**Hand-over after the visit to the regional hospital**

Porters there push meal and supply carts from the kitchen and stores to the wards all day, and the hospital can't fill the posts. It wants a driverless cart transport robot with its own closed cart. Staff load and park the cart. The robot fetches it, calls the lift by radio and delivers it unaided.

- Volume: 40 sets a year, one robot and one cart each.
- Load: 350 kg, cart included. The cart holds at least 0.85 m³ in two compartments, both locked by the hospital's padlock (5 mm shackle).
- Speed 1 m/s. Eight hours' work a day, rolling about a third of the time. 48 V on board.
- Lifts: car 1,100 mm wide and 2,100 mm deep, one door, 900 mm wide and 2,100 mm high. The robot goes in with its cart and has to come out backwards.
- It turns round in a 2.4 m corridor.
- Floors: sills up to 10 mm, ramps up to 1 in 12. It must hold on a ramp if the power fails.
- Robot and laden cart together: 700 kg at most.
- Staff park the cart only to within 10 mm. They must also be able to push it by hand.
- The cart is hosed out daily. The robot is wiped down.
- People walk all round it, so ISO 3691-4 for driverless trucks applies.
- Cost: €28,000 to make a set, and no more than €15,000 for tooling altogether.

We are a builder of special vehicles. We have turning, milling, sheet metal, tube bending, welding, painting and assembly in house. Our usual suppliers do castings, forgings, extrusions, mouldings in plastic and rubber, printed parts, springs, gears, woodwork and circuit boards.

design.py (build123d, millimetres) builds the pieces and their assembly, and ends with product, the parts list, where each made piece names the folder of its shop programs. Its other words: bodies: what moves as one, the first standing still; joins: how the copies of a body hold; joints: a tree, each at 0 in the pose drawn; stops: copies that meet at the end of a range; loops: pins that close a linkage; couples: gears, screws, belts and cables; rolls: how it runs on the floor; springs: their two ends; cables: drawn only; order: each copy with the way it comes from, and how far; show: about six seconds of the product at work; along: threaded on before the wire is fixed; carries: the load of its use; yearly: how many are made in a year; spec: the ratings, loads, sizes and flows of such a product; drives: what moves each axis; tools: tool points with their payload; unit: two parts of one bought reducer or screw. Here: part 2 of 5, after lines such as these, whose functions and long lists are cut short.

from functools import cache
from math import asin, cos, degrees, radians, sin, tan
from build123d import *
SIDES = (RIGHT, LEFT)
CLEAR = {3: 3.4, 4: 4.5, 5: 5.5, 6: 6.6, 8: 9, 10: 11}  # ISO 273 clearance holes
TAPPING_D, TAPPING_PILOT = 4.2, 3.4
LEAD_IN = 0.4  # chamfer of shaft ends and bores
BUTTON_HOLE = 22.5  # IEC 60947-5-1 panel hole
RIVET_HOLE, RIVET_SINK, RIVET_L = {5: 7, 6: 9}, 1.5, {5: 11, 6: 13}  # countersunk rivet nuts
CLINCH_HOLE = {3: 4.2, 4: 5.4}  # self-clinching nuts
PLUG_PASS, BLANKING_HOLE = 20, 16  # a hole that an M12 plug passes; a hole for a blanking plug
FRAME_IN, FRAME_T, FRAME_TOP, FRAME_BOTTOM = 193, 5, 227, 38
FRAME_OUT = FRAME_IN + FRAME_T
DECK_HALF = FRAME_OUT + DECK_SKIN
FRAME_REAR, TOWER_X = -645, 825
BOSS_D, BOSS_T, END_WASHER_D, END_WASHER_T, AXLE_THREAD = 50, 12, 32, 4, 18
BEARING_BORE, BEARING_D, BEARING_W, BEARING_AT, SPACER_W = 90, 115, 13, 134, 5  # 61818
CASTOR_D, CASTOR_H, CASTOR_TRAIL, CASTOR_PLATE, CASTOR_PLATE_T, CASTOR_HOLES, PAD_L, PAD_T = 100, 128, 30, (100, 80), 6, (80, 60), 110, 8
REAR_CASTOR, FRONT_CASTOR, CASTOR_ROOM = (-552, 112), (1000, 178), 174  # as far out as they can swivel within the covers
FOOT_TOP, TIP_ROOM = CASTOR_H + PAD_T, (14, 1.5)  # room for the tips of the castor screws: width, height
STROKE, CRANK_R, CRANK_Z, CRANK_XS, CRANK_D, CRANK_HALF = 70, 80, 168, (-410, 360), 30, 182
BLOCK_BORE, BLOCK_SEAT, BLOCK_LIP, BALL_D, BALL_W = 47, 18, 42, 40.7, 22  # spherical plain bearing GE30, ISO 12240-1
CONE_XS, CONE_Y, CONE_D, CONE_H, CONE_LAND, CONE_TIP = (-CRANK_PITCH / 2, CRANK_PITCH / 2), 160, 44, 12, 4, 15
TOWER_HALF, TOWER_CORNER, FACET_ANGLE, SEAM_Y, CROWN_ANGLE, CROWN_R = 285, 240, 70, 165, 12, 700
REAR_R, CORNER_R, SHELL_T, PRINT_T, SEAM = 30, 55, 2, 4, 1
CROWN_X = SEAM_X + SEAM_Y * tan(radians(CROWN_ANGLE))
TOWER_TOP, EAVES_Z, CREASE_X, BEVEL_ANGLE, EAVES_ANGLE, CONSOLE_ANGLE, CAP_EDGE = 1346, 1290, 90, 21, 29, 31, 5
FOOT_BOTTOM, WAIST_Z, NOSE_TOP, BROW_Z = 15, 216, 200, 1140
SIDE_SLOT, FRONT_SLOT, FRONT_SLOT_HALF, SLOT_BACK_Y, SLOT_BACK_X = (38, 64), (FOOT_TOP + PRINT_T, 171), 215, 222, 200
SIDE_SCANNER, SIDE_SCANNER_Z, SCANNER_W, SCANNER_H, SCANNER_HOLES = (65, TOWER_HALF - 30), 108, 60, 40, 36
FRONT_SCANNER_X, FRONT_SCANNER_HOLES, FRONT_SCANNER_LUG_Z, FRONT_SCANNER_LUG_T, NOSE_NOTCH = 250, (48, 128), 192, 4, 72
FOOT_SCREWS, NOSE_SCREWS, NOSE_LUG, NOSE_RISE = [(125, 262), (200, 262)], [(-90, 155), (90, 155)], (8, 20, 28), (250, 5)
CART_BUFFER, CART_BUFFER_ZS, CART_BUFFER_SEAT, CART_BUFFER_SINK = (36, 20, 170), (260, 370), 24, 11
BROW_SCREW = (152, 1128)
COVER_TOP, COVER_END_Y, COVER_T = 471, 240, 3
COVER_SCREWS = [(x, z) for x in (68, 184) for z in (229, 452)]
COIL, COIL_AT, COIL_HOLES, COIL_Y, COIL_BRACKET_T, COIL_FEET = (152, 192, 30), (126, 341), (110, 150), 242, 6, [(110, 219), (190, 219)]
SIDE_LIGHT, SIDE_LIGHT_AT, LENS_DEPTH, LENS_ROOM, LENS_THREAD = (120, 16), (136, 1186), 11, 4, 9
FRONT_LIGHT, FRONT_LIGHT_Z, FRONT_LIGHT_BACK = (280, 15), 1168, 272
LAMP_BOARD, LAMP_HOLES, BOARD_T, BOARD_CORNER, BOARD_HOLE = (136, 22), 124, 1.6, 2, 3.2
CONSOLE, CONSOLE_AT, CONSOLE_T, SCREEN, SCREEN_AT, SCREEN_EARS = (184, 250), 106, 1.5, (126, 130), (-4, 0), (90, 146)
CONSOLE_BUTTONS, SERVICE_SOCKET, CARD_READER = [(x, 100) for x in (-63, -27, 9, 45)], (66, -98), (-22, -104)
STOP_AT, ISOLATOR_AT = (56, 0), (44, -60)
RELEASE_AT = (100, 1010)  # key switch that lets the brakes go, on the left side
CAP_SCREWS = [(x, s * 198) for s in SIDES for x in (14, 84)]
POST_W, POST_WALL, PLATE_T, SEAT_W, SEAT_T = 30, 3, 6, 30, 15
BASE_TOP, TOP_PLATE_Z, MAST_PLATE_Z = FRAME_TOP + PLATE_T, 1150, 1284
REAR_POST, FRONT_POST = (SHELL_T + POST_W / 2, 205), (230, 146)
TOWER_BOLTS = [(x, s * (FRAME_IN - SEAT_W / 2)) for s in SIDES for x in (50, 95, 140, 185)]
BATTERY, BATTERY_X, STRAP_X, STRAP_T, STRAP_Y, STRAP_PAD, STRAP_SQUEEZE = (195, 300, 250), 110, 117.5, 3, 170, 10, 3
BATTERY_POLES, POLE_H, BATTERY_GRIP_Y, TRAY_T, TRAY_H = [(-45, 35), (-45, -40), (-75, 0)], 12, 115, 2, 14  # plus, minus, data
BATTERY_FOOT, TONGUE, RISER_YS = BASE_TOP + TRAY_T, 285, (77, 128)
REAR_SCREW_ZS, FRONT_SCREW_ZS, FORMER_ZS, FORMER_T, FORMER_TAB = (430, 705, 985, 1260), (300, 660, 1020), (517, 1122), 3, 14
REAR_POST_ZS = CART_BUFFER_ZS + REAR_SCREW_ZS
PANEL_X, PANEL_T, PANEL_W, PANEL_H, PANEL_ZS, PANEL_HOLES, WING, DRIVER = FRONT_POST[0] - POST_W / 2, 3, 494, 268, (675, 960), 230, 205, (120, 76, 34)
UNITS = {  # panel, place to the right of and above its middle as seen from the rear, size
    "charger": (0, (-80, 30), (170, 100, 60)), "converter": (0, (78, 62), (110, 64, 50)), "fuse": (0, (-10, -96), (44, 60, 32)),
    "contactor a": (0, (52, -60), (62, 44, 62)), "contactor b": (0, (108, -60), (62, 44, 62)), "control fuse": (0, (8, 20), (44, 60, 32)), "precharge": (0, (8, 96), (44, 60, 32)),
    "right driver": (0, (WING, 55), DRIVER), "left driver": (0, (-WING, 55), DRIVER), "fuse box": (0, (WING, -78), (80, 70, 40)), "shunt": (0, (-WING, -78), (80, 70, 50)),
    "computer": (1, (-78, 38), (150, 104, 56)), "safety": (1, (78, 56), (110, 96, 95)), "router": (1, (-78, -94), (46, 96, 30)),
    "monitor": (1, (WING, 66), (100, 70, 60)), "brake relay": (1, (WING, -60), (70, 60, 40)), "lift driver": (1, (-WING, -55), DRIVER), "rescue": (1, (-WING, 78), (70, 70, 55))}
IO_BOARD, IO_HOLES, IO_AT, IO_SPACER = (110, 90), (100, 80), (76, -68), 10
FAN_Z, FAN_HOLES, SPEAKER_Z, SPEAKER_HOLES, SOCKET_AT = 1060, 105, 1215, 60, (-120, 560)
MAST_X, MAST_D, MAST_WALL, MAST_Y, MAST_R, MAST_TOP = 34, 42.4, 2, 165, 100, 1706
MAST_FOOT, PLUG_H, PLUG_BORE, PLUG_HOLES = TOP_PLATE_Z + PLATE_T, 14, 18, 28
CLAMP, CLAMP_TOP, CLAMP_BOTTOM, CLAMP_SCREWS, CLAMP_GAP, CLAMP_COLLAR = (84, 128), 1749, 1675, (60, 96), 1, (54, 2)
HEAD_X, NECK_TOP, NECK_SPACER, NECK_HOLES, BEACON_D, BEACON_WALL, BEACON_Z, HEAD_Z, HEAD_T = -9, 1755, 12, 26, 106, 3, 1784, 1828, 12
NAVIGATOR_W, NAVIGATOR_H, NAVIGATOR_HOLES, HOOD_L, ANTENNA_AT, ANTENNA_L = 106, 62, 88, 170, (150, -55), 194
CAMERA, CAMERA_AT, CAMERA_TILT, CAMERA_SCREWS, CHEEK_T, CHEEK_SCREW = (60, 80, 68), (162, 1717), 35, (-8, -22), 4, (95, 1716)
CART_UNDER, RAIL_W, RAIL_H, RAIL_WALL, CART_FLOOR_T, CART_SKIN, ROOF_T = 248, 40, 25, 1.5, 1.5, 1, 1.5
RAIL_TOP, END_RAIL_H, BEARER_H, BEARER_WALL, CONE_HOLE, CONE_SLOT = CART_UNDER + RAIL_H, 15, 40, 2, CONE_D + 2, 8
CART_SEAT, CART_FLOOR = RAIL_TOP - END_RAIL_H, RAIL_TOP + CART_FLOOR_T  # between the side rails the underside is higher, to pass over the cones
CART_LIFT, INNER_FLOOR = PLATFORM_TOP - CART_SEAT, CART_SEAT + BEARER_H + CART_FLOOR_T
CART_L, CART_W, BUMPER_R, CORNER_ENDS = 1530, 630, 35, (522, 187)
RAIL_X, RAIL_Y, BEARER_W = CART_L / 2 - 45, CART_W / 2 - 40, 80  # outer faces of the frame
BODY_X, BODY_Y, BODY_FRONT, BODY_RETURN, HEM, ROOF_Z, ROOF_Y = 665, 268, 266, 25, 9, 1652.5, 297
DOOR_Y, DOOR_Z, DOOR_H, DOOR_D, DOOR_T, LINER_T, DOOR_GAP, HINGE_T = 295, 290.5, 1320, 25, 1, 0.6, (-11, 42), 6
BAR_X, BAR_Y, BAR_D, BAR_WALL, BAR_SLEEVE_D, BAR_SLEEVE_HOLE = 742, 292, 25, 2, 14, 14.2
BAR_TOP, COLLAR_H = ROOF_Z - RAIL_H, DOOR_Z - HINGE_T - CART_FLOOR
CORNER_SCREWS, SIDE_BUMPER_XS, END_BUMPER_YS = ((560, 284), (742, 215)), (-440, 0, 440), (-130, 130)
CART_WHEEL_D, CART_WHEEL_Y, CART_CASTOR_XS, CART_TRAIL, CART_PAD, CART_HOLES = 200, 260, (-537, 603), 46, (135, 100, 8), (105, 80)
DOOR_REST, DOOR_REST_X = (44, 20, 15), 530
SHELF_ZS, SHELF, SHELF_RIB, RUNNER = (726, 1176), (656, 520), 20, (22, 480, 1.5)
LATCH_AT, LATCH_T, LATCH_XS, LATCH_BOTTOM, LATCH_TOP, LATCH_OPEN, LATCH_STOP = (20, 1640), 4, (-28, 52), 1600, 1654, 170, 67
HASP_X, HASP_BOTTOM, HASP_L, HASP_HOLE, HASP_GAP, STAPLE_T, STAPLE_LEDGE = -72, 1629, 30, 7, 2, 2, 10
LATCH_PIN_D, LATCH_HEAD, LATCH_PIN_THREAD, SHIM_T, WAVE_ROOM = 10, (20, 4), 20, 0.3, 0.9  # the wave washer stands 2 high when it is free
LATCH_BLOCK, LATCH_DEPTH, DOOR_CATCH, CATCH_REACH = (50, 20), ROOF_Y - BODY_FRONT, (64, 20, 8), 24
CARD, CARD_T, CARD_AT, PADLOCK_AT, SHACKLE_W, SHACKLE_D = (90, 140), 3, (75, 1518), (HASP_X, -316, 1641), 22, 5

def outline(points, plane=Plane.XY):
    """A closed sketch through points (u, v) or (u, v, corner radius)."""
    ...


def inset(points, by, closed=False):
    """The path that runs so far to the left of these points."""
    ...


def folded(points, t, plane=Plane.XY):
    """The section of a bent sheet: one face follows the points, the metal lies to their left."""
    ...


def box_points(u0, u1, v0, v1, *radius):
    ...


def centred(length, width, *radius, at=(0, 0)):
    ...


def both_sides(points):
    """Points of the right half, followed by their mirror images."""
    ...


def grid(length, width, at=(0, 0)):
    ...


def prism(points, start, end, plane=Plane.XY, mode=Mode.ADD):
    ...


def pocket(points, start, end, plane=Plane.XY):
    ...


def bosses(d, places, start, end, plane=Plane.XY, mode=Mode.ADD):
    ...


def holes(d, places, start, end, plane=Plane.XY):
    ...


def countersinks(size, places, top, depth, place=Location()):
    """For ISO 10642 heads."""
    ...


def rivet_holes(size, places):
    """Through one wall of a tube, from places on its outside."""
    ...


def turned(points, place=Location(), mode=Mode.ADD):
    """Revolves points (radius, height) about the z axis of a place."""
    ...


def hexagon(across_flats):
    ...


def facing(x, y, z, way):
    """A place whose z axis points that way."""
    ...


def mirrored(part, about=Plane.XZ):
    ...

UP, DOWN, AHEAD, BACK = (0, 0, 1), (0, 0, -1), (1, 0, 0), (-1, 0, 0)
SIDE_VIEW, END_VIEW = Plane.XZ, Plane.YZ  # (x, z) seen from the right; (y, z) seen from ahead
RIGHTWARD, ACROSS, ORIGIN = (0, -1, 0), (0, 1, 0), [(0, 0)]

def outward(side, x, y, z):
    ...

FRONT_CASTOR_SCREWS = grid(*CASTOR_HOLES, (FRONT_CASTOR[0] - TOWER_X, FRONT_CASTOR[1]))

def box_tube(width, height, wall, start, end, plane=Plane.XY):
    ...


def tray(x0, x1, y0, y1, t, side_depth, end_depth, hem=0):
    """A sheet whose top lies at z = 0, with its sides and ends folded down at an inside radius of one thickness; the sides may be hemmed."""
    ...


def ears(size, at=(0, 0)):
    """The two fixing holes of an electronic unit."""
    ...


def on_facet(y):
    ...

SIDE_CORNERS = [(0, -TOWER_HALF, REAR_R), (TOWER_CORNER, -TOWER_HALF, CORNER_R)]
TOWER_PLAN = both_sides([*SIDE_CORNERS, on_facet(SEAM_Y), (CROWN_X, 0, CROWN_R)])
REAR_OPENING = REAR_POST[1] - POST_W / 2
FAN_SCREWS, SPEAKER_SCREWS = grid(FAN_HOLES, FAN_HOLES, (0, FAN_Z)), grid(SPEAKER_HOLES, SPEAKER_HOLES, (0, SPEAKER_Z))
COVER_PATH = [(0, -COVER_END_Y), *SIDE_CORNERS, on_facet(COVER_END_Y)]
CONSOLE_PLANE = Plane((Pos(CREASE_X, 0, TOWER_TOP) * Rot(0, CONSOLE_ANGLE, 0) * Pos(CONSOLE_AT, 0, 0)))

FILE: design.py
SIDE_LIGHT_PLANE = Plane(Pos(SIDE_LIGHT_AT[0], SHELL_T - TOWER_HALF, SIDE_LIGHT_AT[1]) * SIDE_VIEW.location * Rot(0, 0, -EAVES_ANGLE))
BROW_PLANES = [Plane((CROWN_X - BROW_SCREW[0] * tan(radians(CROWN_ANGLE)), s * BROW_SCREW[0], BROW_SCREW[1]), UP, Vector(AHEAD).rotate(Axis.Z, s * CROWN_ANGLE)) for s in SIDES]


@cache
def roof(drop, eaves_only=False):
    """All that lies under the tower's top, lowered by drop: two bevels on each side, the flat and the console slope."""
    bevel, eaves, slope = (tan(radians(a)) for a in (BEVEL_ANGLE, EAVES_ANGLE, CONSOLE_ANGLE))
    with BuildPart() as under:
        prism(box_points(-20, 330, -TOWER_HALF - 20, TOWER_HALF + 20), 0, TOWER_TOP + (80 if eaves_only else -drop))
        for s in SIDES:
            for fall in (0, eaves):
                split(bisect_by=Plane((CREASE_X, s * TOWER_HALF, EAVES_Z - drop), z_dir=(fall, s * bevel, 1)), keep=Keep.BOTTOM)
        if not eaves_only:
            split(bisect_by=Plane((CREASE_X, 0, TOWER_TOP - drop), z_dir=(slope, 0, 1)), keep=Keep.BOTTOM)
    return under.part


@cache
def side_shell():
    skin = outline([(0, -REAR_OPENING), *SIDE_CORNERS, on_facet(SEAM_Y), (100, -100)], Plane.XY.offset(WAIST_Z))
    walls = extrude(skin, TOWER_TOP, mode=Mode.PRIVATE).solid().intersect(roof(CAP_EDGE + 0.5, True))
    outer = [f for f in walls.faces() if abs(f.normal_at().Z) < 0.01 and f.center().Y < -REAR_OPENING]
    with BuildPart() as shell:
        for face in outer:
            thicken(face, -SHELL_T)
        pocket(box_points(-DECK_HALF - 2, 0, WAIST_Z, BASE_TOP), 0, SHELL_T, END_VIEW)  # passes the deck
        holes(CLEAR[5], [(-REAR_POST[1], z) for z in REAR_POST_ZS], 0, SHELL_T, END_VIEW)
        pocket(centred(SIDE_LIGHT[0] + 0.4, SIDE_LIGHT[1] + 0.4, 3.2), 0, SHELL_T, SIDE_LIGHT_PLANE)
    return shell.part


@cache
def make_right_shell():
    with BuildPart() as shell:
        add(side_shell())
        extrude(folded(inset(COVER_PATH, -1), SHELL_T + 2), COVER_TOP, mode=Mode.SUBTRACT)
    return shell.part


@cache
def make_left_shell():
    """The left side has no charging cover, but the brake release"""
    with BuildPart() as shell:
        add(mirrored(side_shell()))
        holes(BUTTON_HOLE, [RELEASE_AT], -TOWER_HALF, SHELL_T - TOWER_HALF, SIDE_VIEW)
    return shell.part


@cache
def make_cart_buffer():
    """Stands on a rear post, where a cart would strike the tower; its screws also hold the foot of the rear panel."""
    depth, width, height = CART_BUFFER
    screws = [(z, width / 2) for z in CART_BUFFER_ZS]
    with BuildPart() as buffer:
        prism([(0, BASE_TOP), (0, BASE_TOP + height), (-depth, BASE_TOP + height, 15), (-depth, BASE_TOP, 6)], 0, width)
        holes(CLEAR[5], screws, -depth, 0, END_VIEW)
        holes(CART_BUFFER_SINK, screws, -depth, -CART_BUFFER_SEAT, END_VIEW)
    return buffer.part


@cache
def make_charging_cover():
    path = [(0, -COVER_END_Y - 0.5), *SIDE_CORNERS, on_facet(COVER_END_Y + 0.5)]
    with BuildPart() as cover:
        extrude(folded(path, COVER_T, Plane.XY.offset(WAIST_Z)), COVER_TOP - WAIST_Z - 0.5)
        holes(CLEAR[5], COVER_SCREWS, TOWER_HALF - COVER_T, TOWER_HALF, SIDE_VIEW)
    return cover.part


@cache
def make_shell_former():
    """Keeps a side shell in shape and ties it to the front post"""
    edge = inset([(0, -228), *SIDE_CORNERS, on_facet(180)], SHELL_T)
    tab_in, tab_out, root = -FRONT_POST[1] + 14, -FRONT_POST[1] - 14, PANEL_X - 2 * FORMER_T
    with BuildPart() as former:
        prism([*edge, (255, -180), (232, -245, 15), (root - 4, -245, 8), (root - 4, tab_out), (root, tab_out), (root, tab_in), (root - 32, tab_in, 5), (root - 32, -250, 10), (55, -250, 10), (33, -228, 10)], -FORMER_T / 2, FORMER_T / 2)
        section = folded([(root, -FORMER_T / 2), (PANEL_X, -FORMER_T / 2, 2 * FORMER_T), (PANEL_X, FORMER_TAB + 10)], FORMER_T, SIDE_VIEW.offset(-tab_in))
        extrude(section, tab_in - tab_out)
        holes(CLEAR[5], [(-FRONT_POST[1], FORMER_TAB)], PANEL_X - FORMER_T, PANEL_X, END_VIEW)
    return former.part


@cache
def make_front_panel():
    half = FRONT_POST[1] + POST_W / 2 + SHELL_T
    corner = CROWN_X - half * tan(radians(CROWN_ANGLE))
    with BuildPart() as panel:
        path = both_sides([(PANEL_X + 3, -half), (corner, -half, 2 * SHELL_T), (CROWN_X, 0, CROWN_R)])
        extrude(folded(path, SHELL_T, Plane.XY.offset(NOSE_TOP)), BROW_Z - SEAM - NOSE_TOP)
        holes(CLEAR[5], [(FRONT_POST[0], z) for z in FRONT_SCREW_ZS], -half, half, SIDE_VIEW)
        for plane in BROW_PLANES:
            holes(CLEAR[4], ORIGIN, -SHELL_T - 1, 1, plane)
    return panel.part


@cache
def make_rear_panel():
    """Service door with air inlet, fan outlet, speaker and charging socket"""
    half = REAR_POST[1] + POST_W / 2
    with BuildPart() as panel:
        prism(box_points(-half, half, BASE_TOP, EAVES_Z, 6), 0, SHELL_T)
        holes(CLEAR[5], [(s * REAR_POST[1], z) for s in SIDES for z in REAR_POST_ZS], 0, SHELL_T)
        holes(CLEAR[4], FAN_SCREWS + SPEAKER_SCREWS, 0, SHELL_T)
        holes(BUTTON_HOLE, [SOCKET_AT], 0, SHELL_T)
        with BuildSketch():
            for z, length, rows in ((FAN_Z, 88, 9), (SPEAKER_Z, 44, 4), (SOCKET_AT[1], 140, 8)):
                with Locations((0, z)), GridLocations(0, 11, 1, rows):
                    SlotOverall(length, 6)
        extrude(amount=SHELL_T, mode=Mode.SUBTRACT)
    return panel.part


CONSOLE_WALL = CAP_EDGE * cos(radians(CONSOLE_ANGLE))
CAP_SCREW_Z, MAST_PLATE_TOP, SCREEN_LUG = 1321, MAST_PLATE_Z + PLATE_T, -19
MAST_LEGS = [(MAST_X, s * MAST_Y) for s in SIDES]


@cache
def make_top_cap():
    """The roof of the tower: flat, console slope, side bevels and the brow over the front panel."""
    flanks = [[(x, s * y) for x, y in ((-5, REAR_OPENING - SEAM), (100, REAR_OPENING - SEAM), (100, SEAM_Y - SEAM), (310, SEAM_Y - SEAM), (310, 300), (-5, 300))] for s in SIDES]
    with BuildPart() as crown:
        add(roof(0))
        fillet([e for e in crown.edges() if e.center().Z > BROW_Z and -19 < e.center().X < 329 and abs(e.center().Y) < TOWER_HALF + 19], 12)
    with BuildPart() as room:
        prism(inset(TOWER_PLAN, PRINT_T, True), 0, TOWER_TOP)
        prism(box_points(-5, 20, -REAR_OPENING, REAR_OPENING), 0, MAST_PLATE_Z - 2)
        for flank in flanks:
            prism(flank, 0, TOWER_TOP)
        add(roof(CAP_EDGE), mode=Mode.INTERSECT)
    with BuildPart() as lip:  # lies inside the side shells
        path = inset([(0, -REAR_OPENING - 35), *SIDE_CORNERS, on_facet(SEAM_Y + 8)], SHELL_T + 0.5)
        extrude(folded(path, 3, Plane.XY.offset(BROW_Z)), TOWER_TOP - BROW_Z)
        add(roof(CAP_EDGE - 2, True), mode=Mode.INTERSECT)
        add(roof(CAP_EDGE + 12, True), mode=Mode.SUBTRACT)
        mirror(about=Plane.XZ)
    with BuildPart() as cap:
        prism(TOWER_PLAN, BROW_Z, TOWER_TOP)
        add(crown.part, mode=Mode.INTERSECT)
        add(room.part, mode=Mode.SUBTRACT)
        add(lip.part)
        for plane in BROW_PLANES:  # tabs behind the front panel
            prism(box_points(-7, 20, -7, 7), -SHELL_T - 12, -SHELL_T, plane)
            holes(TAPPING_PILOT, ORIGIN, -SHELL_T - 12, -SHELL_T, plane)
        bosses(14, CAP_SCREWS, MAST_PLATE_TOP, CAP_SCREW_Z - 0.5)
        bosses(13.5, CAP_SCREWS, CAP_SCREW_Z - 0.5, CAP_SCREW_Z)
        holes(11, CAP_SCREWS, CAP_SCREW_Z, TOWER_TOP)
        holes(CLEAR[6], CAP_SCREWS, MAST_PLATE_TOP, TOWER_TOP)
        holes(MAST_D + 1, MAST_LEGS, MAST_PLATE_TOP, TOWER_TOP)
        holes(BUTTON_HOLE, [STOP_AT, ISOLATOR_AT], MAST_PLATE_TOP, TOWER_TOP)
        bosses(11, grid(*SCREEN_EARS, SCREEN_AT), SCREEN_LUG, -3, CONSOLE_PLANE)
        holes(TAPPING_PILOT, grid(*SCREEN_EARS, SCREEN_AT), SCREEN_LUG, -4, CONSOLE_PLANE)
        pocket(centred(CONSOLE[0] + 1, CONSOLE[1] + 1, 8.5), -CONSOLE_T, 1, CONSOLE_PLANE)
        pocket(centred(SCREEN[0] + 2, SCREEN[1] + 2, 4, at=SCREEN_AT), -8, 1, CONSOLE_PLANE)
        holes(BUTTON_HOLE, CONSOLE_BUTTONS + [SERVICE_SOCKET], -8, 1, CONSOLE_PLANE)
        holes(9, [CARD_READER], -8, 1, CONSOLE_PLANE)
        prism(inset(both_sides([(FRONT_LIGHT_BACK + 6, -150), (CROWN_X - 150 * tan(radians(CROWN_ANGLE)), -150), (CROWN_X, 0, CROWN_R)]), 2, True), FRONT_LIGHT_Z - 12, FRONT_LIGHT_Z + 12)
        pocket(centred(FRONT_LIGHT[0] + 1, FRONT_LIGHT[1] + 1, at=(0, FRONT_LIGHT_Z + 0.5)), FRONT_LIGHT_BACK, CROWN_X, END_VIEW)
    return cap.part


@cache
def make_console_plate():
    with BuildPart() as plate:
        prism(centred(*CONSOLE, 8), -CONSOLE_T, 0)
        pocket(centred(SCREEN[0] + 1, SCREEN[1] + 1, 3.5, at=SCREEN_AT), -CONSOLE_T, 0)
        holes(BUTTON_HOLE, CONSOLE_BUTTONS + [SERVICE_SOCKET], -CONSOLE_T, 0)
        holes(9, [CARD_READER], -CONSOLE_T, 0)
    return plate.part


LAMP_SCREWS, FRONT_LAMP_YS = [(s * LAMP_HOLES / 2, 0) for s in SIDES], [s * FRONT_LIGHT[0] / 4 for s in SIDES]


@cache
def make_side_lens():
    with BuildPart() as lens:
        prism(centred(LAMP_BOARD[0] + 2, LAMP_BOARD[1] + 3, 5), -LENS_DEPTH, 0)
        prism(centred(*SIDE_LIGHT, 3), 0, SHELL_T + 0.5)
        pocket(centred(SIDE_LIGHT[0] - 6, SIDE_LIGHT[1], 4.5), -LENS_DEPTH, LENS_ROOM - LENS_DEPTH)
        holes(3, LAMP_SCREWS, -LENS_DEPTH, LENS_THREAD - LENS_DEPTH)
    return lens.part


@cache
def make_front_lens():
    half, t = FRONT_LIGHT[0] / 2, FRONT_LIGHT[1]
    with BuildPart() as lens:
        prism(TOWER_PLAN, -t / 2, t / 2)
        prism(box_points(FRONT_LIGHT_BACK, CROWN_X, -half, half), -t / 2, t / 2, mode=Mode.INTERSECT)
        for y in FRONT_LAMP_YS:
            pocket(centred(2 * LENS_ROOM, SIDE_LIGHT[0] - 6, 2, at=(FRONT_LIGHT_BACK, y)), -t / 2, t / 2)
            holes(3, [(y + u, v) for u, v in LAMP_SCREWS], FRONT_LIGHT_BACK, FRONT_LIGHT_BACK + LENS_THREAD, END_VIEW)
    return lens.part


@cache
def foot_skirt():
    with BuildPart() as skirt:
        prism(TOWER_PLAN, FOOT_BOTTOM, WAIST_Z - SEAM)
        fillet(skirt.edges().group_by(Axis.Z)[0], 8)
        pocket(inset(TOWER_PLAN, PRINT_T, True), FOOT_BOTTOM + 8, WAIST_Z)
        pocket(inset(TOWER_PLAN, 14, True), FOOT_BOTTOM, WAIST_Z)
        split(bisect_by=Plane((NOSE_RISE[0], 0, FOOT_BOTTOM), z_dir=(-tan(radians(NOSE_RISE[1])), 0, 1)))  # clears a ramp of 1 in 12
    return skirt.part


@cache
def make_right_foot_cover():
    (low, high), x, castor = SIDE_SLOT, SIDE_SCANNER[0], [(FRONT_CASTOR[0] - TOWER_X, -FRONT_CASTOR[1])]
    with BuildPart() as slot:  # the side scanner's slot; its back goes round the castor
        prism(box_points(-5, 310, -300, -SLOT_BACK_Y), low, high)
        holes(CASTOR_ROOM + 2 * PRINT_T, castor, low, high)
    with BuildPart() as cover:
        add(foot_skirt())
        prism([(-5, -DECK_HALF - 2), (-5, -300), (310, -300), (310, -SEAM_Y), (100, -SEAM_Y), (100, -DECK_HALF - 2)], 0, WAIST_Z, mode=Mode.INTERSECT)
        prism(inset([(0, PRINT_T - SLOT_BACK_Y), *SIDE_CORNERS, on_facet(SLOT_BACK_Y - PRINT_T)], 2), low - PRINT_T, high + PRINT_T)
        add(slot.part, mode=Mode.SUBTRACT)
        holes(CASTOR_ROOM, castor, low - PRINT_T, high + PRINT_T)
        pocket(box_points(x - SCANNER_W / 2 - 0.5, x + SCANNER_W / 2 + 0.5, -300, -SLOT_BACK_Y - 2), high, SIDE_SCANNER_Z + 1)
        pocket(centred(36, 80, 17, at=(x, -TOWER_HALF)), FOOT_BOTTOM + 6, low)
        pocket(box_points(SLOT_BACK_X, 310, -FRONT_SLOT_HALF, 0), *FRONT_SLOT)  # the end of the front slot
        prism(box_points(110, 215, PRINT_T - TOWER_HALF - 1, -250), CASTOR_H - 14, CASTOR_H)  # ledge under the foot plate
        holes(TAPPING_PILOT, [(x, -y) for x, y in FOOT_SCREWS], CASTOR_H - 14, CASTOR_H)
    return cover.part


@cache
def make_left_foot_cover():
    return mirrored(make_right_foot_cover())


@cache
def make_nose_cover():
    """Comes off to the front and leaves the scanner as it is set."""
    (low, high), half = FRONT_SLOT, SEAM_Y - SEAM
    with BuildPart() as nose:
        add(foot_skirt())
        prism(inset(TOWER_PLAN, 2, True), low - PRINT_T, high + PRINT_T)
        prism(box_points(SLOT_BACK_X - PRINT_T, 310, -half, half), 0, NOSE_TOP - SEAM, mode=Mode.INTERSECT)
        pocket(box_points(SLOT_BACK_X, 310, -half, half), low, high)
        pocket(box_points(100, FRONT_SCANNER_X + NOSE_NOTCH / 2, -NOSE_NOTCH / 2, NOSE_NOTCH / 2, NOSE_NOTCH / 2), low, high + PRINT_T)
        holes(CLEAR[5], NOSE_SCREWS, SLOT_BACK_X - PRINT_T, SLOT_BACK_X, END_VIEW)
        (x, y), r = FRONT_CASTOR_SCREWS[1], TIP_ROOM[0] / 2
        for s in SIDES:  # grooves that slide over the tips of the castor screws
            pocket(box_points(100, x + r, s * y - r, s * y + r, 5), FOOT_TOP, FOOT_TOP + TIP_ROOM[1])
    return nose.part


# ---------------------------------------------------------------- inside the tower

FRAME_FRONT, FRAME_HALF, FRONT_HALF = FRONT_POST[0] + POST_W / 2, REAR_POST[1] + POST_W / 2, FRONT_POST[1] + POST_W / 2
PLUG_SCREWS = [(s * PLUG_HOLES / 2, 0) for s in SIDES]
LEVELLING_SCREWS, FRONT_SCANNER_LEAD = grid(*FRONT_SCANNER_HOLES, (FRONT_SCANNER_X, 0)), (FRONT_SCANNER_X - 20, 0)
PANEL_SCREWS, FRONT_POST_ZS = grid(2 * FRONT_POST[1], PANEL_HOLES), [*FORMER_ZS, *[z + s * PANEL_HOLES / 2 for z in PANEL_ZS for s in SIDES]]


@cache
def make_tower_base():
    """The front scanner hangs from its tongue."""
    (inner, outer), back = RISER_YS, PANEL_X - 2
    with BuildPart() as base:
        prism(both_sides([(SHELL_T, -FRAME_HALF), (135, -FRAME_HALF, 10), (160, -FRAME_OUT, 10), (PANEL_X - 3, -FRAME_OUT, 6), (PANEL_X - 3, -FRONT_HALF, 3), (FRAME_FRONT, -FRONT_HALF),
                          (FRAME_FRONT, -outer), (back, -outer, 6), (back, -inner, 6), (TONGUE, -inner, 8)]), 0, PLATE_T)
        pocket(box_points(45, 160, -105, 105, 20), 0, PLATE_T)
        holes(CLEAR[10], TOWER_BOLTS, 0, PLATE_T)
        holes(5, [(STRAP_X, s * STRAP_Y) for s in SIDES] + LEVELLING_SCREWS, 0, PLATE_T)
        holes(PLUG_PASS, [FRONT_SCANNER_LEAD], 0, PLATE_T)
    return base.part


@cache
def make_battery_tray():
    x, y = (size / 2 + 1 + TRAY_T for size in BATTERY[:2])
    with BuildPart() as pan:
        tray(-x, x, -y, y, TRAY_T, TRAY_H, TRAY_H)
    return pan.part


@cache
def make_rear_post():
    with BuildPart() as post:
        box_tube(POST_W, POST_W, POST_WALL, BASE_TOP, MAST_PLATE_Z)
        rivet_holes(5, [facing(-POST_W / 2, 0, z, BACK) for z in REAR_POST_ZS])
    return post.part


@cache
def make_front_post():
    with BuildPart() as post:
        box_tube(POST_W, POST_W, POST_WALL, BASE_TOP, TOP_PLATE_Z)
        rivet_holes(5, [facing(-POST_W / 2, 0, z, BACK) for z in FRONT_POST_ZS] + [outward(s, 0, POST_W / 2, z) for s in SIDES for z in FRONT_SCREW_ZS])
    return post.part


@cache
def make_gusset():
    with BuildPart() as gusset:
        prism([(10, 0), (90, 0), (90, 12), (12, 150), (0, 150), (0, 10)], 0, FRAME_T)
    return gusset.part


@cache
def make_top_plate():
    with BuildPart() as plate:
        prism(both_sides([(6, -REAR_OPENING), (70, -REAR_OPENING, 10), (110, -FRONT_HALF, 10), (FRAME_FRONT, -FRONT_HALF)]), 0, PLATE_T)
        pocket(box_points(50, 205, -115, 115, 20), 0, PLATE_T)
        holes(PLUG_BORE, MAST_LEGS, 0, PLATE_T)
        holes(CLEAR[5], [(x + u, y) for x, y in MAST_LEGS for u, v in PLUG_SCREWS], 0, PLATE_T)
    return plate.part


@cache
def make_mast_plate():
    with BuildPart() as plate:
        prism(box_points(6, 94, -FRAME_HALF, FRAME_HALF, 5), 0, PLATE_T)
        pocket(box_points(22, 78, -110, 110, 15), 0, PLATE_T)
        holes(MAST_D + 0.6, MAST_LEGS, 0, PLATE_T)
        holes(5, CAP_SCREWS, 0, PLATE_T)
    return plate.part


def unit_screws(name):
    panel, (u, v), size = UNITS[name]
    return [(u + b, v + a) for a, b in ears(size)]


def electronics_plate(panel, more=()):
    with BuildPart() as plate:
        prism(centred(PANEL_W, PANEL_H, 5), -PANEL_T, 0)
        holes(CLEAR[5], PANEL_SCREWS, -PANEL_T, 0)
        holes(CLINCH_HOLE[4], [p for name in UNITS if UNITS[name][0] == panel for p in unit_screws(name)], -PANEL_T, 0)
        if more:
            holes(CLINCH_HOLE[3], more, -PANEL_T, 0)
    return plate.part


@cache
def make_power_plate():
    return electronics_plate(0)


@cache
def make_control_plate():
    return electronics_plate(1, grid(*IO_HOLES, IO_AT))


STRAP_H = TRAY_T + BATTERY[2] + STRAP_PAD - STRAP_SQUEEZE


@cache
def make_battery_strap():
    half, top, r = BATTERY[1] / 2 + 4, STRAP_H, STRAP_T
    with BuildPart() as strap:
        path = [(-STRAP_Y - 12, 0), (-half, 0, 2 * r), (-half, top, r), (half, top, r), (half, 0, 2 * r), (STRAP_Y + 12, 0)]
        extrude(folded(path, STRAP_T, END_VIEW), 12, both=True)
        holes(CLEAR[5], [(0, s * STRAP_Y) for s in SIDES], 0, STRAP_T)
    return strap.part


@cache
def make_coil_bracket():
    t, (x0, x1), (screw_x, screw_y) = COIL_BRACKET_T, (52, 204), FRONT_CASTOR_SCREWS[2]
    with BuildPart() as bracket:
        extrude(folded([(-COIL_Y, COVER_TOP - 6), (-COIL_Y, FOOT_TOP, 2.5 * t), (-FRAME_OUT - 8, FOOT_TOP)], t, END_VIEW.offset(x0)), x1 - x0)
        pocket(box_points(x0, 98, -COIL_Y, 0), FOOT_TOP, FOOT_TOP + 30)  # passes the scanner's screws and cable
        pocket(centred(TIP_ROOM[0], TIP_ROOM[0], 3, at=(screw_x, -screw_y)), FOOT_TOP, FOOT_TOP + t)  # clears the tip of a castor screw
        holes(CLEAR[5], [(x, -y) for x, y in COIL_FEET], FOOT_TOP, FOOT_TOP + t)
        holes(CLEAR[5], grid(*COIL_HOLES, COIL_AT), COIL_Y - t, COIL_Y, SIDE_VIEW)
        holes(5, COVER_SCREWS, COIL_Y - t, COIL_Y, SIDE_VIEW)
        holes(30, [COIL_AT], COIL_Y - t, COIL_Y, SIDE_VIEW)
    return bracket.part


@cache
def make_spacer_block():
    with BuildPart() as block:
        prism(centred(SCANNER_W - 6, 32, 5), SIDE_SCANNER_Z, CASTOR_H)
        holes(CLEAR[4], [(s * SCANNER_HOLES / 2, 0) for s in SIDES], SIDE_SCANNER_Z, CASTOR_H)
        holes(PLUG_PASS, ORIGIN, SIDE_SCANNER_Z, CASTOR_H)
    return block.part


def circuit_board(size, fixings):
    with BuildPart() as board:
        prism(centred(*size, BOARD_CORNER), 0, BOARD_T)
        holes(BOARD_HOLE, fixings, 0, BOARD_T)
    return board.part


@cache
def make_lamp_board():
    return circuit_board(LAMP_BOARD, LAMP_SCREWS)


@cache
def make_interface_board():
    return circuit_board(IO_BOARD, grid(*IO_HOLES))


# ---------------------------------------------------------------- mast

CROWN_HOLE, PEG_HOLE, NECK_CABLE_D, BAND_D, ANTENNA_SOCKET_D, HEAD_SLEEVE_D = 20, 12, 18, 56, 13, 8
NAVIGATOR_SCREWS = grid(NAVIGATOR_HOLES - 6, NAVIGATOR_HOLES)
NECK_SCREWS, NECK_BORE = grid(NECK_HOLES, NECK_HOLES, (HEAD_X, 0)), [(HEAD_X + 4, 0)]
CLAMP_SEAT, NECK_SEAT, BAND_Z, BEACON_FOOT, HEAD_TOP = MAST_TOP - 10, 1738, 1809, NECK_TOP + NECK_SPACER, HEAD_Z + HEAD_T
CAMERA_PLACE = Pos(CAMERA_AT[0], 0, CAMERA_AT[1]) * Rot(0, CAMERA_TILT, 0)
CHEEK_HOLES = [(CAMERA_AT[0] + u * cos(radians(CAMERA_TILT)), CAMERA_AT[1] - u * sin(radians(CAMERA_TILT))) for u in CAMERA_SCREWS]

@cache
def make_mast_hoop():
    with BuildPart() as hoop:
        with BuildLine(END_VIEW) as path:
            FilletPolyline((-MAST_Y, MAST_FOOT), (-MAST_Y, MAST_TOP), (MAST_Y, MAST_TOP), (MAST_Y, MAST_FOOT), radius=MAST_R)
        with BuildSketch(Plane((0, -MAST_Y, MAST_FOOT))):
            Circle(MAST_D / 2)
            Circle(MAST_D / 2 - MAST_WALL, mode=Mode.SUBTRACT)
        sweep(path=path.wire())
        holes(CROWN_HOLE, ORIGIN, MAST_TOP, MAST_TOP + MAST_D)  # cables to the head
        holes(PEG_HOLE, ORIGIN, MAST_TOP - MAST_D, MAST_TOP)
    return hoop.part


@cache
def make_mast_plug():
    """Welded into the foot of each leg"""
    r = MAST_D / 2 - MAST_WALL - 0.2
    with BuildPart() as plug:
        turned([(PLUG_BORE / 2, 0), (r - 1, 0), (r, 1), (r, PLUG_H - 1), (r - 1, PLUG_H), (PLUG_BORE / 2, PLUG_H)])
        holes(5, PLUG_SCREWS, 0, PLUG_H)
    return plug.part


@cache
def mast_clamp():
    x, y, (collar_d, collar_h) = CLAMP[0] / 2, CLAMP[1] / 2, CLAMP_COLLAR
    with BuildPart() as clamp:
        prism([(-x, CLAMP_BOTTOM, 28), (x, CLAMP_BOTTOM, 28), (x, CLAMP_TOP, 7), (-x, CLAMP_TOP, 7)], -y, y, SIDE_VIEW)
        fillet([e for e in clamp.edges() if abs(e.center().Y) > y - 0.1], 6)
        bosses(collar_d, [(0, MAST_TOP)], -y - collar_h, y + collar_h, SIDE_VIEW)
        holes(MAST_D, [(0, MAST_TOP)], -y - collar_h, y + collar_h, SIDE_VIEW)
    return clamp.part


@cache
def make_lower_mast_clamp():
    with BuildPart() as clamp:
        add(mast_clamp())
        split(bisect_by=Plane.XY.offset(MAST_TOP - CLAMP_GAP / 2), keep=Keep.BOTTOM)
        holes(CLEAR[4], grid(*CLAMP_SCREWS), CLAMP_BOTTOM, MAST_TOP)
        holes(10, grid(*CLAMP_SCREWS), CLAMP_BOTTOM, CLAMP_SEAT)
        bosses(PEG_HOLE - 0.4, ORIGIN, CLAMP_BOTTOM + 4, MAST_TOP - MAST_D / 2 + 4)  # keeps the head from turning on the tube
    return clamp.part


@cache
def make_upper_mast_clamp():
    parting, half = MAST_TOP + CLAMP_GAP / 2, CAMERA[1] / 2
    with BuildPart() as clamp:
        add(mast_clamp())
        split(bisect_by=Plane.XY.offset(parting), keep=Keep.TOP)
        prism([(30, parting + 2), (106, parting + 2, 4), (106, CLAMP_TOP - 1, 4), (30, CLAMP_TOP - 1)], -half, half, SIDE_VIEW)  # carries the camera's cheeks
        bosses(50, [(HEAD_X, 0)], CLAMP_TOP - 2, NECK_TOP)
        holes(TAPPING_PILOT, grid(*CLAMP_SCREWS), parting, parting + 20)
        holes(CLEAR[5], NECK_SCREWS, parting, NECK_TOP)
        holes(9.5, NECK_SCREWS, parting, NECK_SEAT)
        holes(16, NECK_BORE, parting, NECK_TOP)
        pocket(box_points(HEAD_X + 4, 106, -6, 6), NECK_SEAT - 7, NECK_TOP)  # the camera's cable is laid in from above
        pocket(box_points(HEAD_X + 4, 16, -6, 6), parting, NECK_SEAT - 1)
        for s in SIDES:
            holes(TAPPING_PILOT, [CHEEK_SCREW], s * half, s * (half - 16), SIDE_VIEW)
    return clamp.part


@cache
def make_camera_cheek():
    pivot, lock = CHEEK_HOLES
    with BuildPart() as cheek:
        prism([(CLAMP[0] / 2, 1690), (52, 1690, 4), (72, 1706, 20), (167, 1708, 7), (167, 1752, 7), (113, 1752), (113, 1749, 1), (101, 1749, 1), (101, 1752), (64, 1752, 40), (CLAMP[0] / 2, 1745)], 0, CHEEK_T)
        holes(CLEAR[4], [pivot, CHEEK_SCREW], 0, CHEEK_T)
        with BuildSketch():  # sets the tilt
            SlotArc(CenterArc(pivot, CAMERA_SCREWS[0] - CAMERA_SCREWS[1], 95, 75, mode=Mode.PRIVATE), CLEAR[4])
        extrude(amount=CHEEK_T, mode=Mode.SUBTRACT)
    return cheek.part


@cache
def make_beacon_base():
    r, bore, band = BEACON_D / 2, NECK_CABLE_D / 2, BAND_D / 2
    with BuildPart() as base:
        turned([(bore, BEACON_FOOT), (28, BEACON_FOOT), (30, BEACON_FOOT + 9), (r - 3, BEACON_FOOT + 10), (r, BEACON_FOOT + 13), (r, BEACON_Z), (r - 3.3, BEACON_Z), (r - 3.3, BEACON_Z + 3),
                (band, BEACON_Z + 3), (band, HEAD_Z), (bore, HEAD_Z)])
        holes(CLEAR[5], grid(NECK_HOLES, NECK_HOLES), BEACON_FOOT, HEAD_Z)
        holes(7, [(0, BAND_Z)], 0, 30, END_VIEW)  # lead of the light band
    return base.part


@cache
def make_beacon_ring():
    with BuildPart() as ring:
        turned(box_points(BEACON_D / 2 - BEACON_WALL, BEACON_D / 2, BEACON_Z, HEAD_Z))
    return ring.part


@cache
def make_mast_head():
    """A tray for the navigation scanner, with a nose that holds the antenna clear of the camera."""
    w, root, tip = NAVIGATOR_W / 2 + 4, 1892, 1866
    plan = [(-w, -w, 8), (w, -w, 60), (HOOD_L, -w - 12, 14), (HOOD_L, -32, 12), (w, w, 20), (-w, w, 8)]
    with BuildPart() as head:
        prism(plan, HEAD_Z, root)
        pocket([(w, root), (HOOD_L + 1, tip), (HOOD_L + 1, root + 1), (w, root + 1)], -90, 90, SIDE_VIEW)
        pocket([(3 - w, HEAD_TOP), (w - 3, HEAD_TOP, 6), (w - 3, root + 1), (-w - 1, root + 1), (-w - 1, 1868), (3 - w, 1868)], -90, 90, SIDE_VIEW)
        pocket([(w - 4, 5 - w), (130, -w - 2, 6), (130, -8, 6), (w - 4, w - 8)], HEAD_TOP + 7, tip + 4)
        holes(6, grid(NECK_HOLES, NECK_HOLES), HEAD_Z, HEAD_TOP)
        holes(NECK_CABLE_D, ORIGIN, HEAD_Z, HEAD_TOP)
        holes(HEAD_SLEEVE_D + 0.3, NAVIGATOR_SCREWS, HEAD_Z, HEAD_TOP)
        pocket(box_points(0, 90, -3, 3), HEAD_TOP - 6, HEAD_TOP + 18)  # the antenna's cable
        pocket([(120, -58), (160, -64, 4), (160, -44, 4), (120, -22)], HEAD_TOP, HEAD_TOP + 20)
        holes(ANTENNA_SOCKET_D, [ANTENNA_AT], HEAD_Z, HEAD_TOP)
    return head.part


# ---------------------------------------------------------------- cart

RAIL_Z, RAIL_IN = CART_UNDER + RAIL_H / 2, RAIL_Y - RAIL_W
INSIDE_X, INSIDE_Y, INSIDE_W = BODY_X - CART_SKIN, (BODY_Y - BODY_FRONT) / 2, BODY_Y + BODY_FRONT - 2 * CART_SKIN  # half length, middle and width of the room within the walls
CORNERS = [(sx, sy) for sy in SIDES for sx in SIDES]
BARS = [(sx * BAR_X, sy * BAR_Y) for sx, sy in CORNERS]
CORNER_FIXINGS = [(sx * x, sy * y) for sx, sy in CORNERS for x, y in CORNER_SCREWS]
BUMPER_FIXINGS = [(x, s * CORNER_SCREWS[0][1]) for s in SIDES for x in SIDE_BUMPER_XS] + [(s * BAR_X, y) for s in SIDES for y in END_BUMPER_YS]
LATCH_STOP_AT = tuple(Vector(LATCH_AT) + Vector(-LATCH_STOP, LATCH_TOP - LATCH_AT[1] + 8.5 / 2).rotate(Axis.Z, -LATCH_OPEN))[:2]  # the open latch lies on this screw's head


@cache
def make_cart_side_rail():
    with BuildPart() as rail:
        box_tube(RAIL_W, RAIL_H, RAIL_WALL, -RAIL_X, RAIL_X, END_VIEW)
    return rail.part


@cache
def make_cart_end_rail():
    with BuildPart() as rail:
        box_tube(RAIL_W, END_RAIL_H, RAIL_WALL, -RAIL_IN, RAIL_IN, SIDE_VIEW)
        holes(6.6, ORIGIN, -END_RAIL_H / 2, 0)  # drain
    return rail.part


def cart_bearer(slot):
    """Lies on the platform, with a hole for each locating cone"""
    with BuildPart() as bearer:
        box_tube(BEARER_W, BEARER_H, BEARER_WALL, -RAIL_IN, RAIL_IN, SIDE_VIEW)
        with BuildSketch(), Locations(*[(0, s * CONE_Y) for s in SIDES]):
            SlotCenterToCenter(slot, CONE_HOLE) if slot else Circle(CONE_HOLE / 2)
        extrude(amount=-BEARER_H / 2, mode=Mode.SUBTRACT)
    return bearer.part


@cache
def make_cart_bearer():
    return cart_bearer(0)


@cache
def make_slotted_bearer():
    """Takes up what the welded frames of cart and platform differ in length."""
    return cart_bearer(CONE_SLOT)


@cache
def make_cart_castor_pad():
    with BuildPart() as pad:
        prism(centred(*CART_PAD[:2], 8), 0, CART_PAD[2])
        holes(8, grid(*CART_HOLES), 0, CART_PAD[2])
    return pad.part


@cache
def make_cart_floor():
    x, y, waist = CART_L / 2 - 5, CART_W / 2 - 5, BAR_Y
    with BuildPart() as floor:
        prism(both_sides([(-x, -y, 24), (-705, -y, 15), (-680, -waist, 15), (680, -waist, 15), (705, -y, 15), (x, -y, 24)]), 0, CART_FLOOR_T)
        pocket(centred(2 * BODY_X - 30, 2 * RAIL_IN + 6, 5), 0, CART_FLOOR_T)  # open under the inner floor
        holes(CLEAR[8], BARS, 0, CART_FLOOR_T)
        holes(CLEAR[4], CORNER_FIXINGS + BUMPER_FIXINGS, 0, CART_FLOOR_T)
    return floor.part


@cache
def make_cart_inner_floor():
    """Runs out level at the doors, so that it can be swept and hosed"""
    depth = INNER_FLOOR - CART_FLOOR
    with BuildPart() as floor:
        tray(-INSIDE_X, INSIDE_X, -INSIDE_W / 2, INSIDE_W / 2, CART_FLOOR_T, depth, depth)
    return floor.part


def hemmed(u, v, way):
    """Path points from the tip of an open hem to a sheet's edge at (u, v); the sheet runs on that way, and the hem lies at lower v."""
    t = CART_SKIN
    return [(u + way * (t + HEM), v - 2 * t), (u + way * t, v - 2 * t, t), (u + way * t, v, t)]


@cache
def make_cart_walls():
    r, x, y, front = 2 * CART_SKIN + 1, BODY_X, BODY_Y, -BODY_FRONT
    with BuildPart() as walls:
        path = [*hemmed(x - BODY_RETURN, front, 1), (x, front, r), (x, y, r), (-x, y, r), (-x, front, r), *hemmed(BODY_RETURN - x, front, -1)[::-1]]
        extrude(folded(path, CART_SKIN, Plane.XY.offset(CART_FLOOR)), ROOF_Z - CART_FLOOR)
    return walls.part


@cache
def make_cart_roof():
    x, y, r, (long, short), top = CART_L / 2 - 5, CART_W / 2 - 5, 2 * ROOF_T, CORNER_ENDS, ROOF_Z + ROOF_T
    with BuildPart() as roof_sheet:
        prism(both_sides([(-x, -y, 24), (-long - 2, -y, 4), (-long - 2, 7 - ROOF_Y), (2 - long, 7 - ROOF_Y), (2 - long, r - ROOF_Y),
                          (long - 2, r - ROOF_Y), (long - 2, 7 - ROOF_Y), (long + 2, 7 - ROOF_Y), (long + 2, -y, 4), (x, -y, 24)]), ROOF_Z, top)
        extrude(folded([(ROOF_Y, BAR_TOP), (ROOF_Y, top, r), (-ROOF_Y, top, r), (-ROOF_Y, BAR_TOP)], ROOF_T, END_VIEW), long - 2, both=True)
        extrude(folded([(x + r, BAR_TOP), (x + r, top, r), (-x - r, top, r), (-x - r, BAR_TOP)], ROOF_T, SIDE_VIEW), short - 2, both=True)
        holes(CLEAR[8], BARS, ROOF_Z, top)
        holes(CLEAR[4], CORNER_FIXINGS, ROOF_Z, top)
        holes(CLEAR[LATCH_PIN_D], [LATCH_AT], ROOF_Y - ROOF_T, ROOF_Y, SIDE_VIEW)
        holes(CLEAR[5], [LATCH_STOP_AT], ROOF_Y - ROOF_T, ROOF_Y, SIDE_VIEW)
    return roof_sheet.part


def plain_sheet(length, width, t):
    with BuildPart() as sheet:
        prism(centred(length, width), 0, t)
    return sheet.part


SILL_H, SILL_L, SILL_XS, DOOR_POST_X, DOOR_POST_W, PARTITION_RIM = 50, 630, (-335, 345), sum(DOOR_GAP) / 2, 90, 15


@cache
def make_door_sill():
    """Over each door, hemmed along its lower edge"""
    with BuildPart() as sill:
        extrude(folded([*hemmed(0, 0, 1), (SILL_H, 0)], CART_SKIN, END_VIEW.offset(-SILL_L / 2)), SILL_L)
    return sill.part


@cache
def make_door_post():
    half = DOOR_POST_W / 2
    with BuildPart() as post:
        extrude(folded([*hemmed(-half, 0, 1), *hemmed(half, 0, -1)[::-1]], CART_SKIN, Plane.XY.offset(CART_FLOOR)), ROOF_Z - CART_FLOOR)
        holes(CLEAR[5], [(LATCH_AT[0] - DOOR_POST_X, LATCH_AT[1])], -CART_SKIN, 0, SIDE_VIEW)
    return post.part


@cache
def make_cart_partition():
    """Parts the cart in two; its rims are spot-welded"""
    with BuildPart() as partition:
        tray(-INSIDE_W / 2, INSIDE_W / 2, INNER_FLOOR, ROOF_Z, CART_SKIN, PARTITION_RIM, PARTITION_RIM)
    return partition.part


@cache
def make_cart_shelf():
    """Two in each half; they lift out for washing"""
    (length, width), depth = SHELF, CART_SKIN + SHELF_RIB
    with BuildPart() as shelf:
        tray(-length / 2, length / 2, -width / 2, width / 2, CART_SKIN, depth, depth, HEM)
    return shelf.part


@cache
def make_shelf_rib():
    """Under the middle of a shelf, from runner to runner"""
    with BuildPart() as rib:
        box_tube(SHELF_RIB, SHELF_RIB, RAIL_WALL, 3 - SHELF[0] / 2, SHELF[0] / 2 - 3, END_VIEW)
    return rib.part


@cache
def make_shelf_runner():
    """Spot-welded to wall or partition"""
    leg, length, t = RUNNER
    with BuildPart() as runner:
        extrude(folded([(leg, 0), (0, 0, 2 * t), (0, -leg)], t, SIDE_VIEW), length / 2, both=True)
    return runner.part


def door(x0, x1):
    with BuildPart() as pan:
        tray(x0, x1, DOOR_Z, DOOR_Z + DOOR_H, DOOR_T, DOOR_D, DOOR_D)
    return pan.part


@cache
def make_rear_door():
    return door(-BODY_X, DOOR_GAP[0])


@cache
def make_front_door():
    return door(DOOR_GAP[1], BODY_X)


def liner(x0, x1):
    """Nests in a door's pan and closes it to a box that doesn't twist"""
    x, y, depth = (x1 - x0) / 2 - DOOR_T, DOOR_H / 2 - DOOR_T, DOOR_D - 5
    with BuildPart() as pan:
        tray(-x, x, -y, y, LINER_T, depth, depth)
    return pan.part


@cache
def make_rear_liner():
    return liner(-BODY_X, DOOR_GAP[0])


@cache
def make_front_liner():
    return liner(DOOR_GAP[1], BODY_X)


@cache
def make_hinge_arm():
    with BuildPart() as arm:
        prism([(-142, BAR_Y - DOOR_Y, 3), (-45, BAR_Y - DOOR_Y, 20), (-12, -12), (0, 18), (-30, BAR_Y - DOOR_Y + DOOR_D, 20), (-142, BAR_Y - DOOR_Y + DOOR_D, 3)], -HINGE_T / 2, HINGE_T / 2)
        bosses(40, ORIGIN, -HINGE_T / 2, HINGE_T / 2)
        holes(BAR_D + 0.5, ORIGIN, -HINGE_T / 2, HINGE_T / 2)
    return arm.part


@cache
def make_door_rest():
    """Takes the weight of whoever leans on a shut door."""
    return plain_sheet(*DOOR_REST)


@cache
def make_door_catch():
    """Welded on a door's top, it reaches on behind the latch"""
    return plain_sheet(*DOOR_CATCH)


@cache
def make_door_collar():
    with BuildPart() as collar:
        turned(box_points(BAR_D / 2 + 0.2, 17, 0, COLLAR_H))
    return collar.part


@cache
def make_push_bar():
    with BuildPart() as bar:
        turned(box_points(BAR_D / 2 - BAR_WALL, BAR_D / 2, CART_FLOOR, BAR_TOP))
    return bar.part


@cache
def make_corner_bumper():
    x, y, (long, short), h = CART_L / 2, CART_W / 2, CORNER_ENDS, RAIL_H / 2
    with BuildPart() as bumper:
        prism([(long, RAIL_Y + 2), (RAIL_X + 5, RAIL_Y + 2, 8), (RAIL_X + 5, short), (x, short, 3), (x, y, BUMPER_R), (long, y, 3)], -h, h)
        holes(BAR_SLEEVE_HOLE, [(BAR_X, BAR_Y)], -h, h)
        holes(TAPPING_PILOT, CORNER_SCREWS, -h, h)
    return bumper.part


def straight_bumper(half, height, fixings):
    with BuildPart() as bumper:
        prism(box_points(0.5 - half, half - 0.5, -RAIL_W / 2, RAIL_W / 2), 0, height)
        holes(TAPPING_PILOT, fixings, 0, height)
    return bumper.part


@cache
def make_side_bumper():
    return straight_bumper(CORNER_ENDS[0], RAIL_H, [(x, CORNER_SCREWS[0][1] - (CART_W - RAIL_W) / 2) for x in SIDE_BUMPER_XS])


@cache
def make_end_bumper():
    return straight_bumper(CORNER_ENDS[1], END_RAIL_H, [(y, BAR_X - (CART_L - RAIL_W) / 2) for y in END_BUMPER_YS])


SHACKLE_OUT, LATCH_ROOM = -PADLOCK_AT[1] - ROOF_Y, SHIM_T + LATCH_T + WAVE_ROOM  # from the face of the roof's lip


@cache
def make_door_latch():
    """Hangs on the roof's edge over both doors. Its tab stands beside the staple, and the shackle through both leaves it 2 degrees of play."""
    (rear, front), root = LATCH_XS, HASP_X + 2 * LATCH_T
    with BuildPart() as latch:
        prism([(root, HASP_BOTTOM), (rear, HASP_BOTTOM, 3), (rear, LATCH_BOTTOM, 6), (front, LATCH_BOTTOM, 6), (front, LATCH_TOP, 10), (root, LATCH_TOP)], 0, LATCH_T)
        extrude(folded([(HASP_X, HASP_L), (HASP_X, 0, 2 * LATCH_T), (root, 0)], LATCH_T, SIDE_VIEW.offset(-LATCH_TOP)), LATCH_TOP - HASP_BOTTOM)
        fillet(latch.edges().filter_by(Axis.X).group_by(Axis.Z)[-1], 4)
        holes(LATCH_PIN_D, [LATCH_AT], 0, LATCH_T)
        holes(HASP_HOLE, [(PADLOCK_AT[2], SHACKLE_OUT - SHIM_T)], HASP_X, HASP_X + LATCH_T, END_VIEW)
    return latch.part


@cache
def make_padlock_staple():
    """The shut latch lies on its ledge."""
    x, bottom = HASP_X - HASP_GAP - STAPLE_T, HASP_BOTTOM - STAPLE_T
    with BuildPart() as staple:
        extrude(folded([(x, ROOF_Z - ROOF_T), (x, bottom, 2 * STAPLE_T), (x + STAPLE_LEDGE, bottom)], STAPLE_T), HASP_L)
        holes(HASP_HOLE, [(PADLOCK_AT[2], SHACKLE_OUT)], x, x + STAPLE_T, END_VIEW)
    return staple.part


@cache
def make_latch_block():
    """Welded between the roof's lip and the door post, it carries the latch's pin"""
    with BuildPart() as block:
        prism(centred(*LATCH_BLOCK), -LATCH_DEPTH, -ROOF_T)
        holes(LATCH_PIN_D, ORIGIN, -LATCH_DEPTH, -ROOF_T)
    return block.part


@cache
def make_latch_pin():
    """Its head takes no tool; a screw inside the cart draws it against the door post."""
    r, head, top = LATCH_PIN_D / 2 - 0.1, LATCH_HEAD[0] / 2, LATCH_ROOM + LATCH_HEAD[1]
    with BuildPart() as pin:
        turned([(0, -LATCH_DEPTH), (r - LEAD_IN, -LATCH_DEPTH), (r, LEAD_IN - LATCH_DEPTH), (r, LATCH_ROOM), (head, LATCH_ROOM), (head, top - 2), (head - 3, top), (0, top)])
        holes(5, ORIGIN, -LATCH_DEPTH, LATCH_PIN_THREAD - LATCH_DEPTH)
    return pin.part


@cache
def make_card_holder():
    half = CARD[0] / 2 + 3
    with BuildPart() as holder:
        extrude(folded([(-half, 8), (-half, 0, 2 * CART_SKIN), (half, 0, 2 * CART_SKIN), (half, 8)], CART_SKIN, SIDE_VIEW), CARD[1] / 2 + 6, both=True)
    return holder.part


@cache
def make_route_card():
    with BuildPart() as card:
        prism(centred(*CARD, 4), 0, CARD_T)
    return card.part


# ---------------------------------------------------------------- bought parts

def revolved(points):
    with BuildPart() as part:
        turned(points)
    return part.part


@cache
def ring(bore, outside, start, end):
    return revolved(box_points(bore / 2, outside / 2, start, end))


@cache
def bearing_ring(bore, outside):
    return revolved(box_points(bore / 2, outside / 2, 0, BEARING_W, 1))


@cache
def screw(standard, d, length):
    key = {3: 2.5, 4: 3, 5: 4, 6: 5, 8: 6, 10: 8}.get(d, 2.5)
    if standard == "ISO4762":
        r = {3: 5.5, 4: 7, 5: 8.5, 6: 10, 8: 13, 10: 16}[d] / 2
        head = [(d / 2, 0), (r, 0), (r, 0.9 * d), (r - 0.1 * d, d), (0, d)]
    elif standard == "ISO10642":
        head = [(d / 2, -0.62 * d), (1.12 * d, 0), (0, 0)]
    elif standard == "ISO7380":
        r, key = {3: 5.7, 4: 7.6, 5: 9.5, 6: 10.5, 8: 14, 10: 17.5}[d] / 2, 0.6 * d
        head = [(d / 2, 0), (r, 0), (r, 0.08 * d), (0.9 * r, 0.24 * d), (0.45 * r, 0.55 * d), (0, 0.55 * d)]
    else:
        head = [(d / 2, 0), (0.94 * d, 0), (0.94 * d, 0.45 * d), (0.64 * d, 0.8 * d), (0, 0.8 * d)]
    tip = [(0.1 * d, -length), (d / 2, 0.8 * d - length)] if standard == "TAPPING" else [(d / 2 - 0.5, -length), (d / 2, 0.5 - length)]
    with BuildPart() as part:
        turned([(0, -length), *tip, *head])
        pocket(hexagon(key), head[-1][1] - 0.35 * d, head[-1][1])
    return part.part


@cache
def hex_part(across_flats, height, bore):
    """Nuts and spacers."""
    with BuildPart() as part:
        prism(hexagon(across_flats), 0, height)
        holes(bore, ORIGIN, 0, height)
    return part.part


@cache
def hex_bolt(d, length):
    with BuildPart() as part:
        across_flats, height = {5: (8, 3.5), 8: (13, 5.3)}[d]
        prism(hexagon(across_flats), 0, height)
        bosses(d, ORIGIN, -length, 0)
    return part.part


@cache
def grooved_pin(d, length):
    """ISO 8741: its lower half is driven in, and grips by three ridges that stand 0.2 over its diameter; the upper half is plain."""
    r = d / 2
    return revolved([(0, 0), (r - 1, 0), (r, 1), (r, length - 1), (r - 1, length), (0, length)])


@cache
def screw_cap():
    return revolved([(7, 0), (13, 0), (13, 5.5, 2), (0, 5.5), (0, 4.5), (7, 4.5)])


@cache
def end_washer():
    with BuildPart() as washer:
        bosses(END_WASHER_D, ORIGIN, 0, END_WASHER_T)
        countersinks(6, ORIGIN, END_WASHER_T, END_WASHER_T)
    return washer.part


@cache
def blanking_plug():
    r = BLANKING_HOLE / 2
    return revolved([(0, -5), (r, -5), (r, 0), (r + 2, 0), (r + 1.5, 1.5), (0, 1.5)])


@cache
def ball_ring(outer):
    """The inner or the outer ring of a spherical plain bearing."""
    half = (BLOCK_SEAT if outer else BALL_W) / 2
    with BuildPart() as part:
        turned(box_points(CRANK_D / 2, BLOCK_BORE / 2, -half, half))
        Sphere(BALL_D / 2 + 0.03 * outer, mode=Mode.SUBTRACT if outer else Mode.INTERSECT)
    return part.part


@cache
def rivet_nut(d):
    r = RIVET_HOLE[d] / 2
    return revolved([(d / 2, -RIVET_L[d]), (r, -RIVET_L[d]), (r, -RIVET_SINK), (r + RIVET_SINK, 0), (d / 2, 0)])


@cache
def clinch_nut(d):
    outside, height = {3: (6.3, 1.5), 4: (7.9, 2)}[d]
    return flanged_bush(d, CLINCH_HOLE[d], 0.9, outside, height)


@cache
def hex_spacer(d, length, stud):
    with BuildPart() as part:
        prism(hexagon({3: 5.5, 5: 8}[d]), 0, length)
        bosses(d, ORIGIN, -stud, 0)
        holes(d, ORIGIN, length - min(2.4 * d, length - 2), length)
    return part.part


@cache
def flanged_bush(bore, outside, length, flange_d, flange_t):
    return revolved([(bore / 2, -length), (outside / 2, -length), (outside / 2, 0), (flange_d / 2, 0), (flange_d / 2, flange_t), (bore / 2, flange_t)])
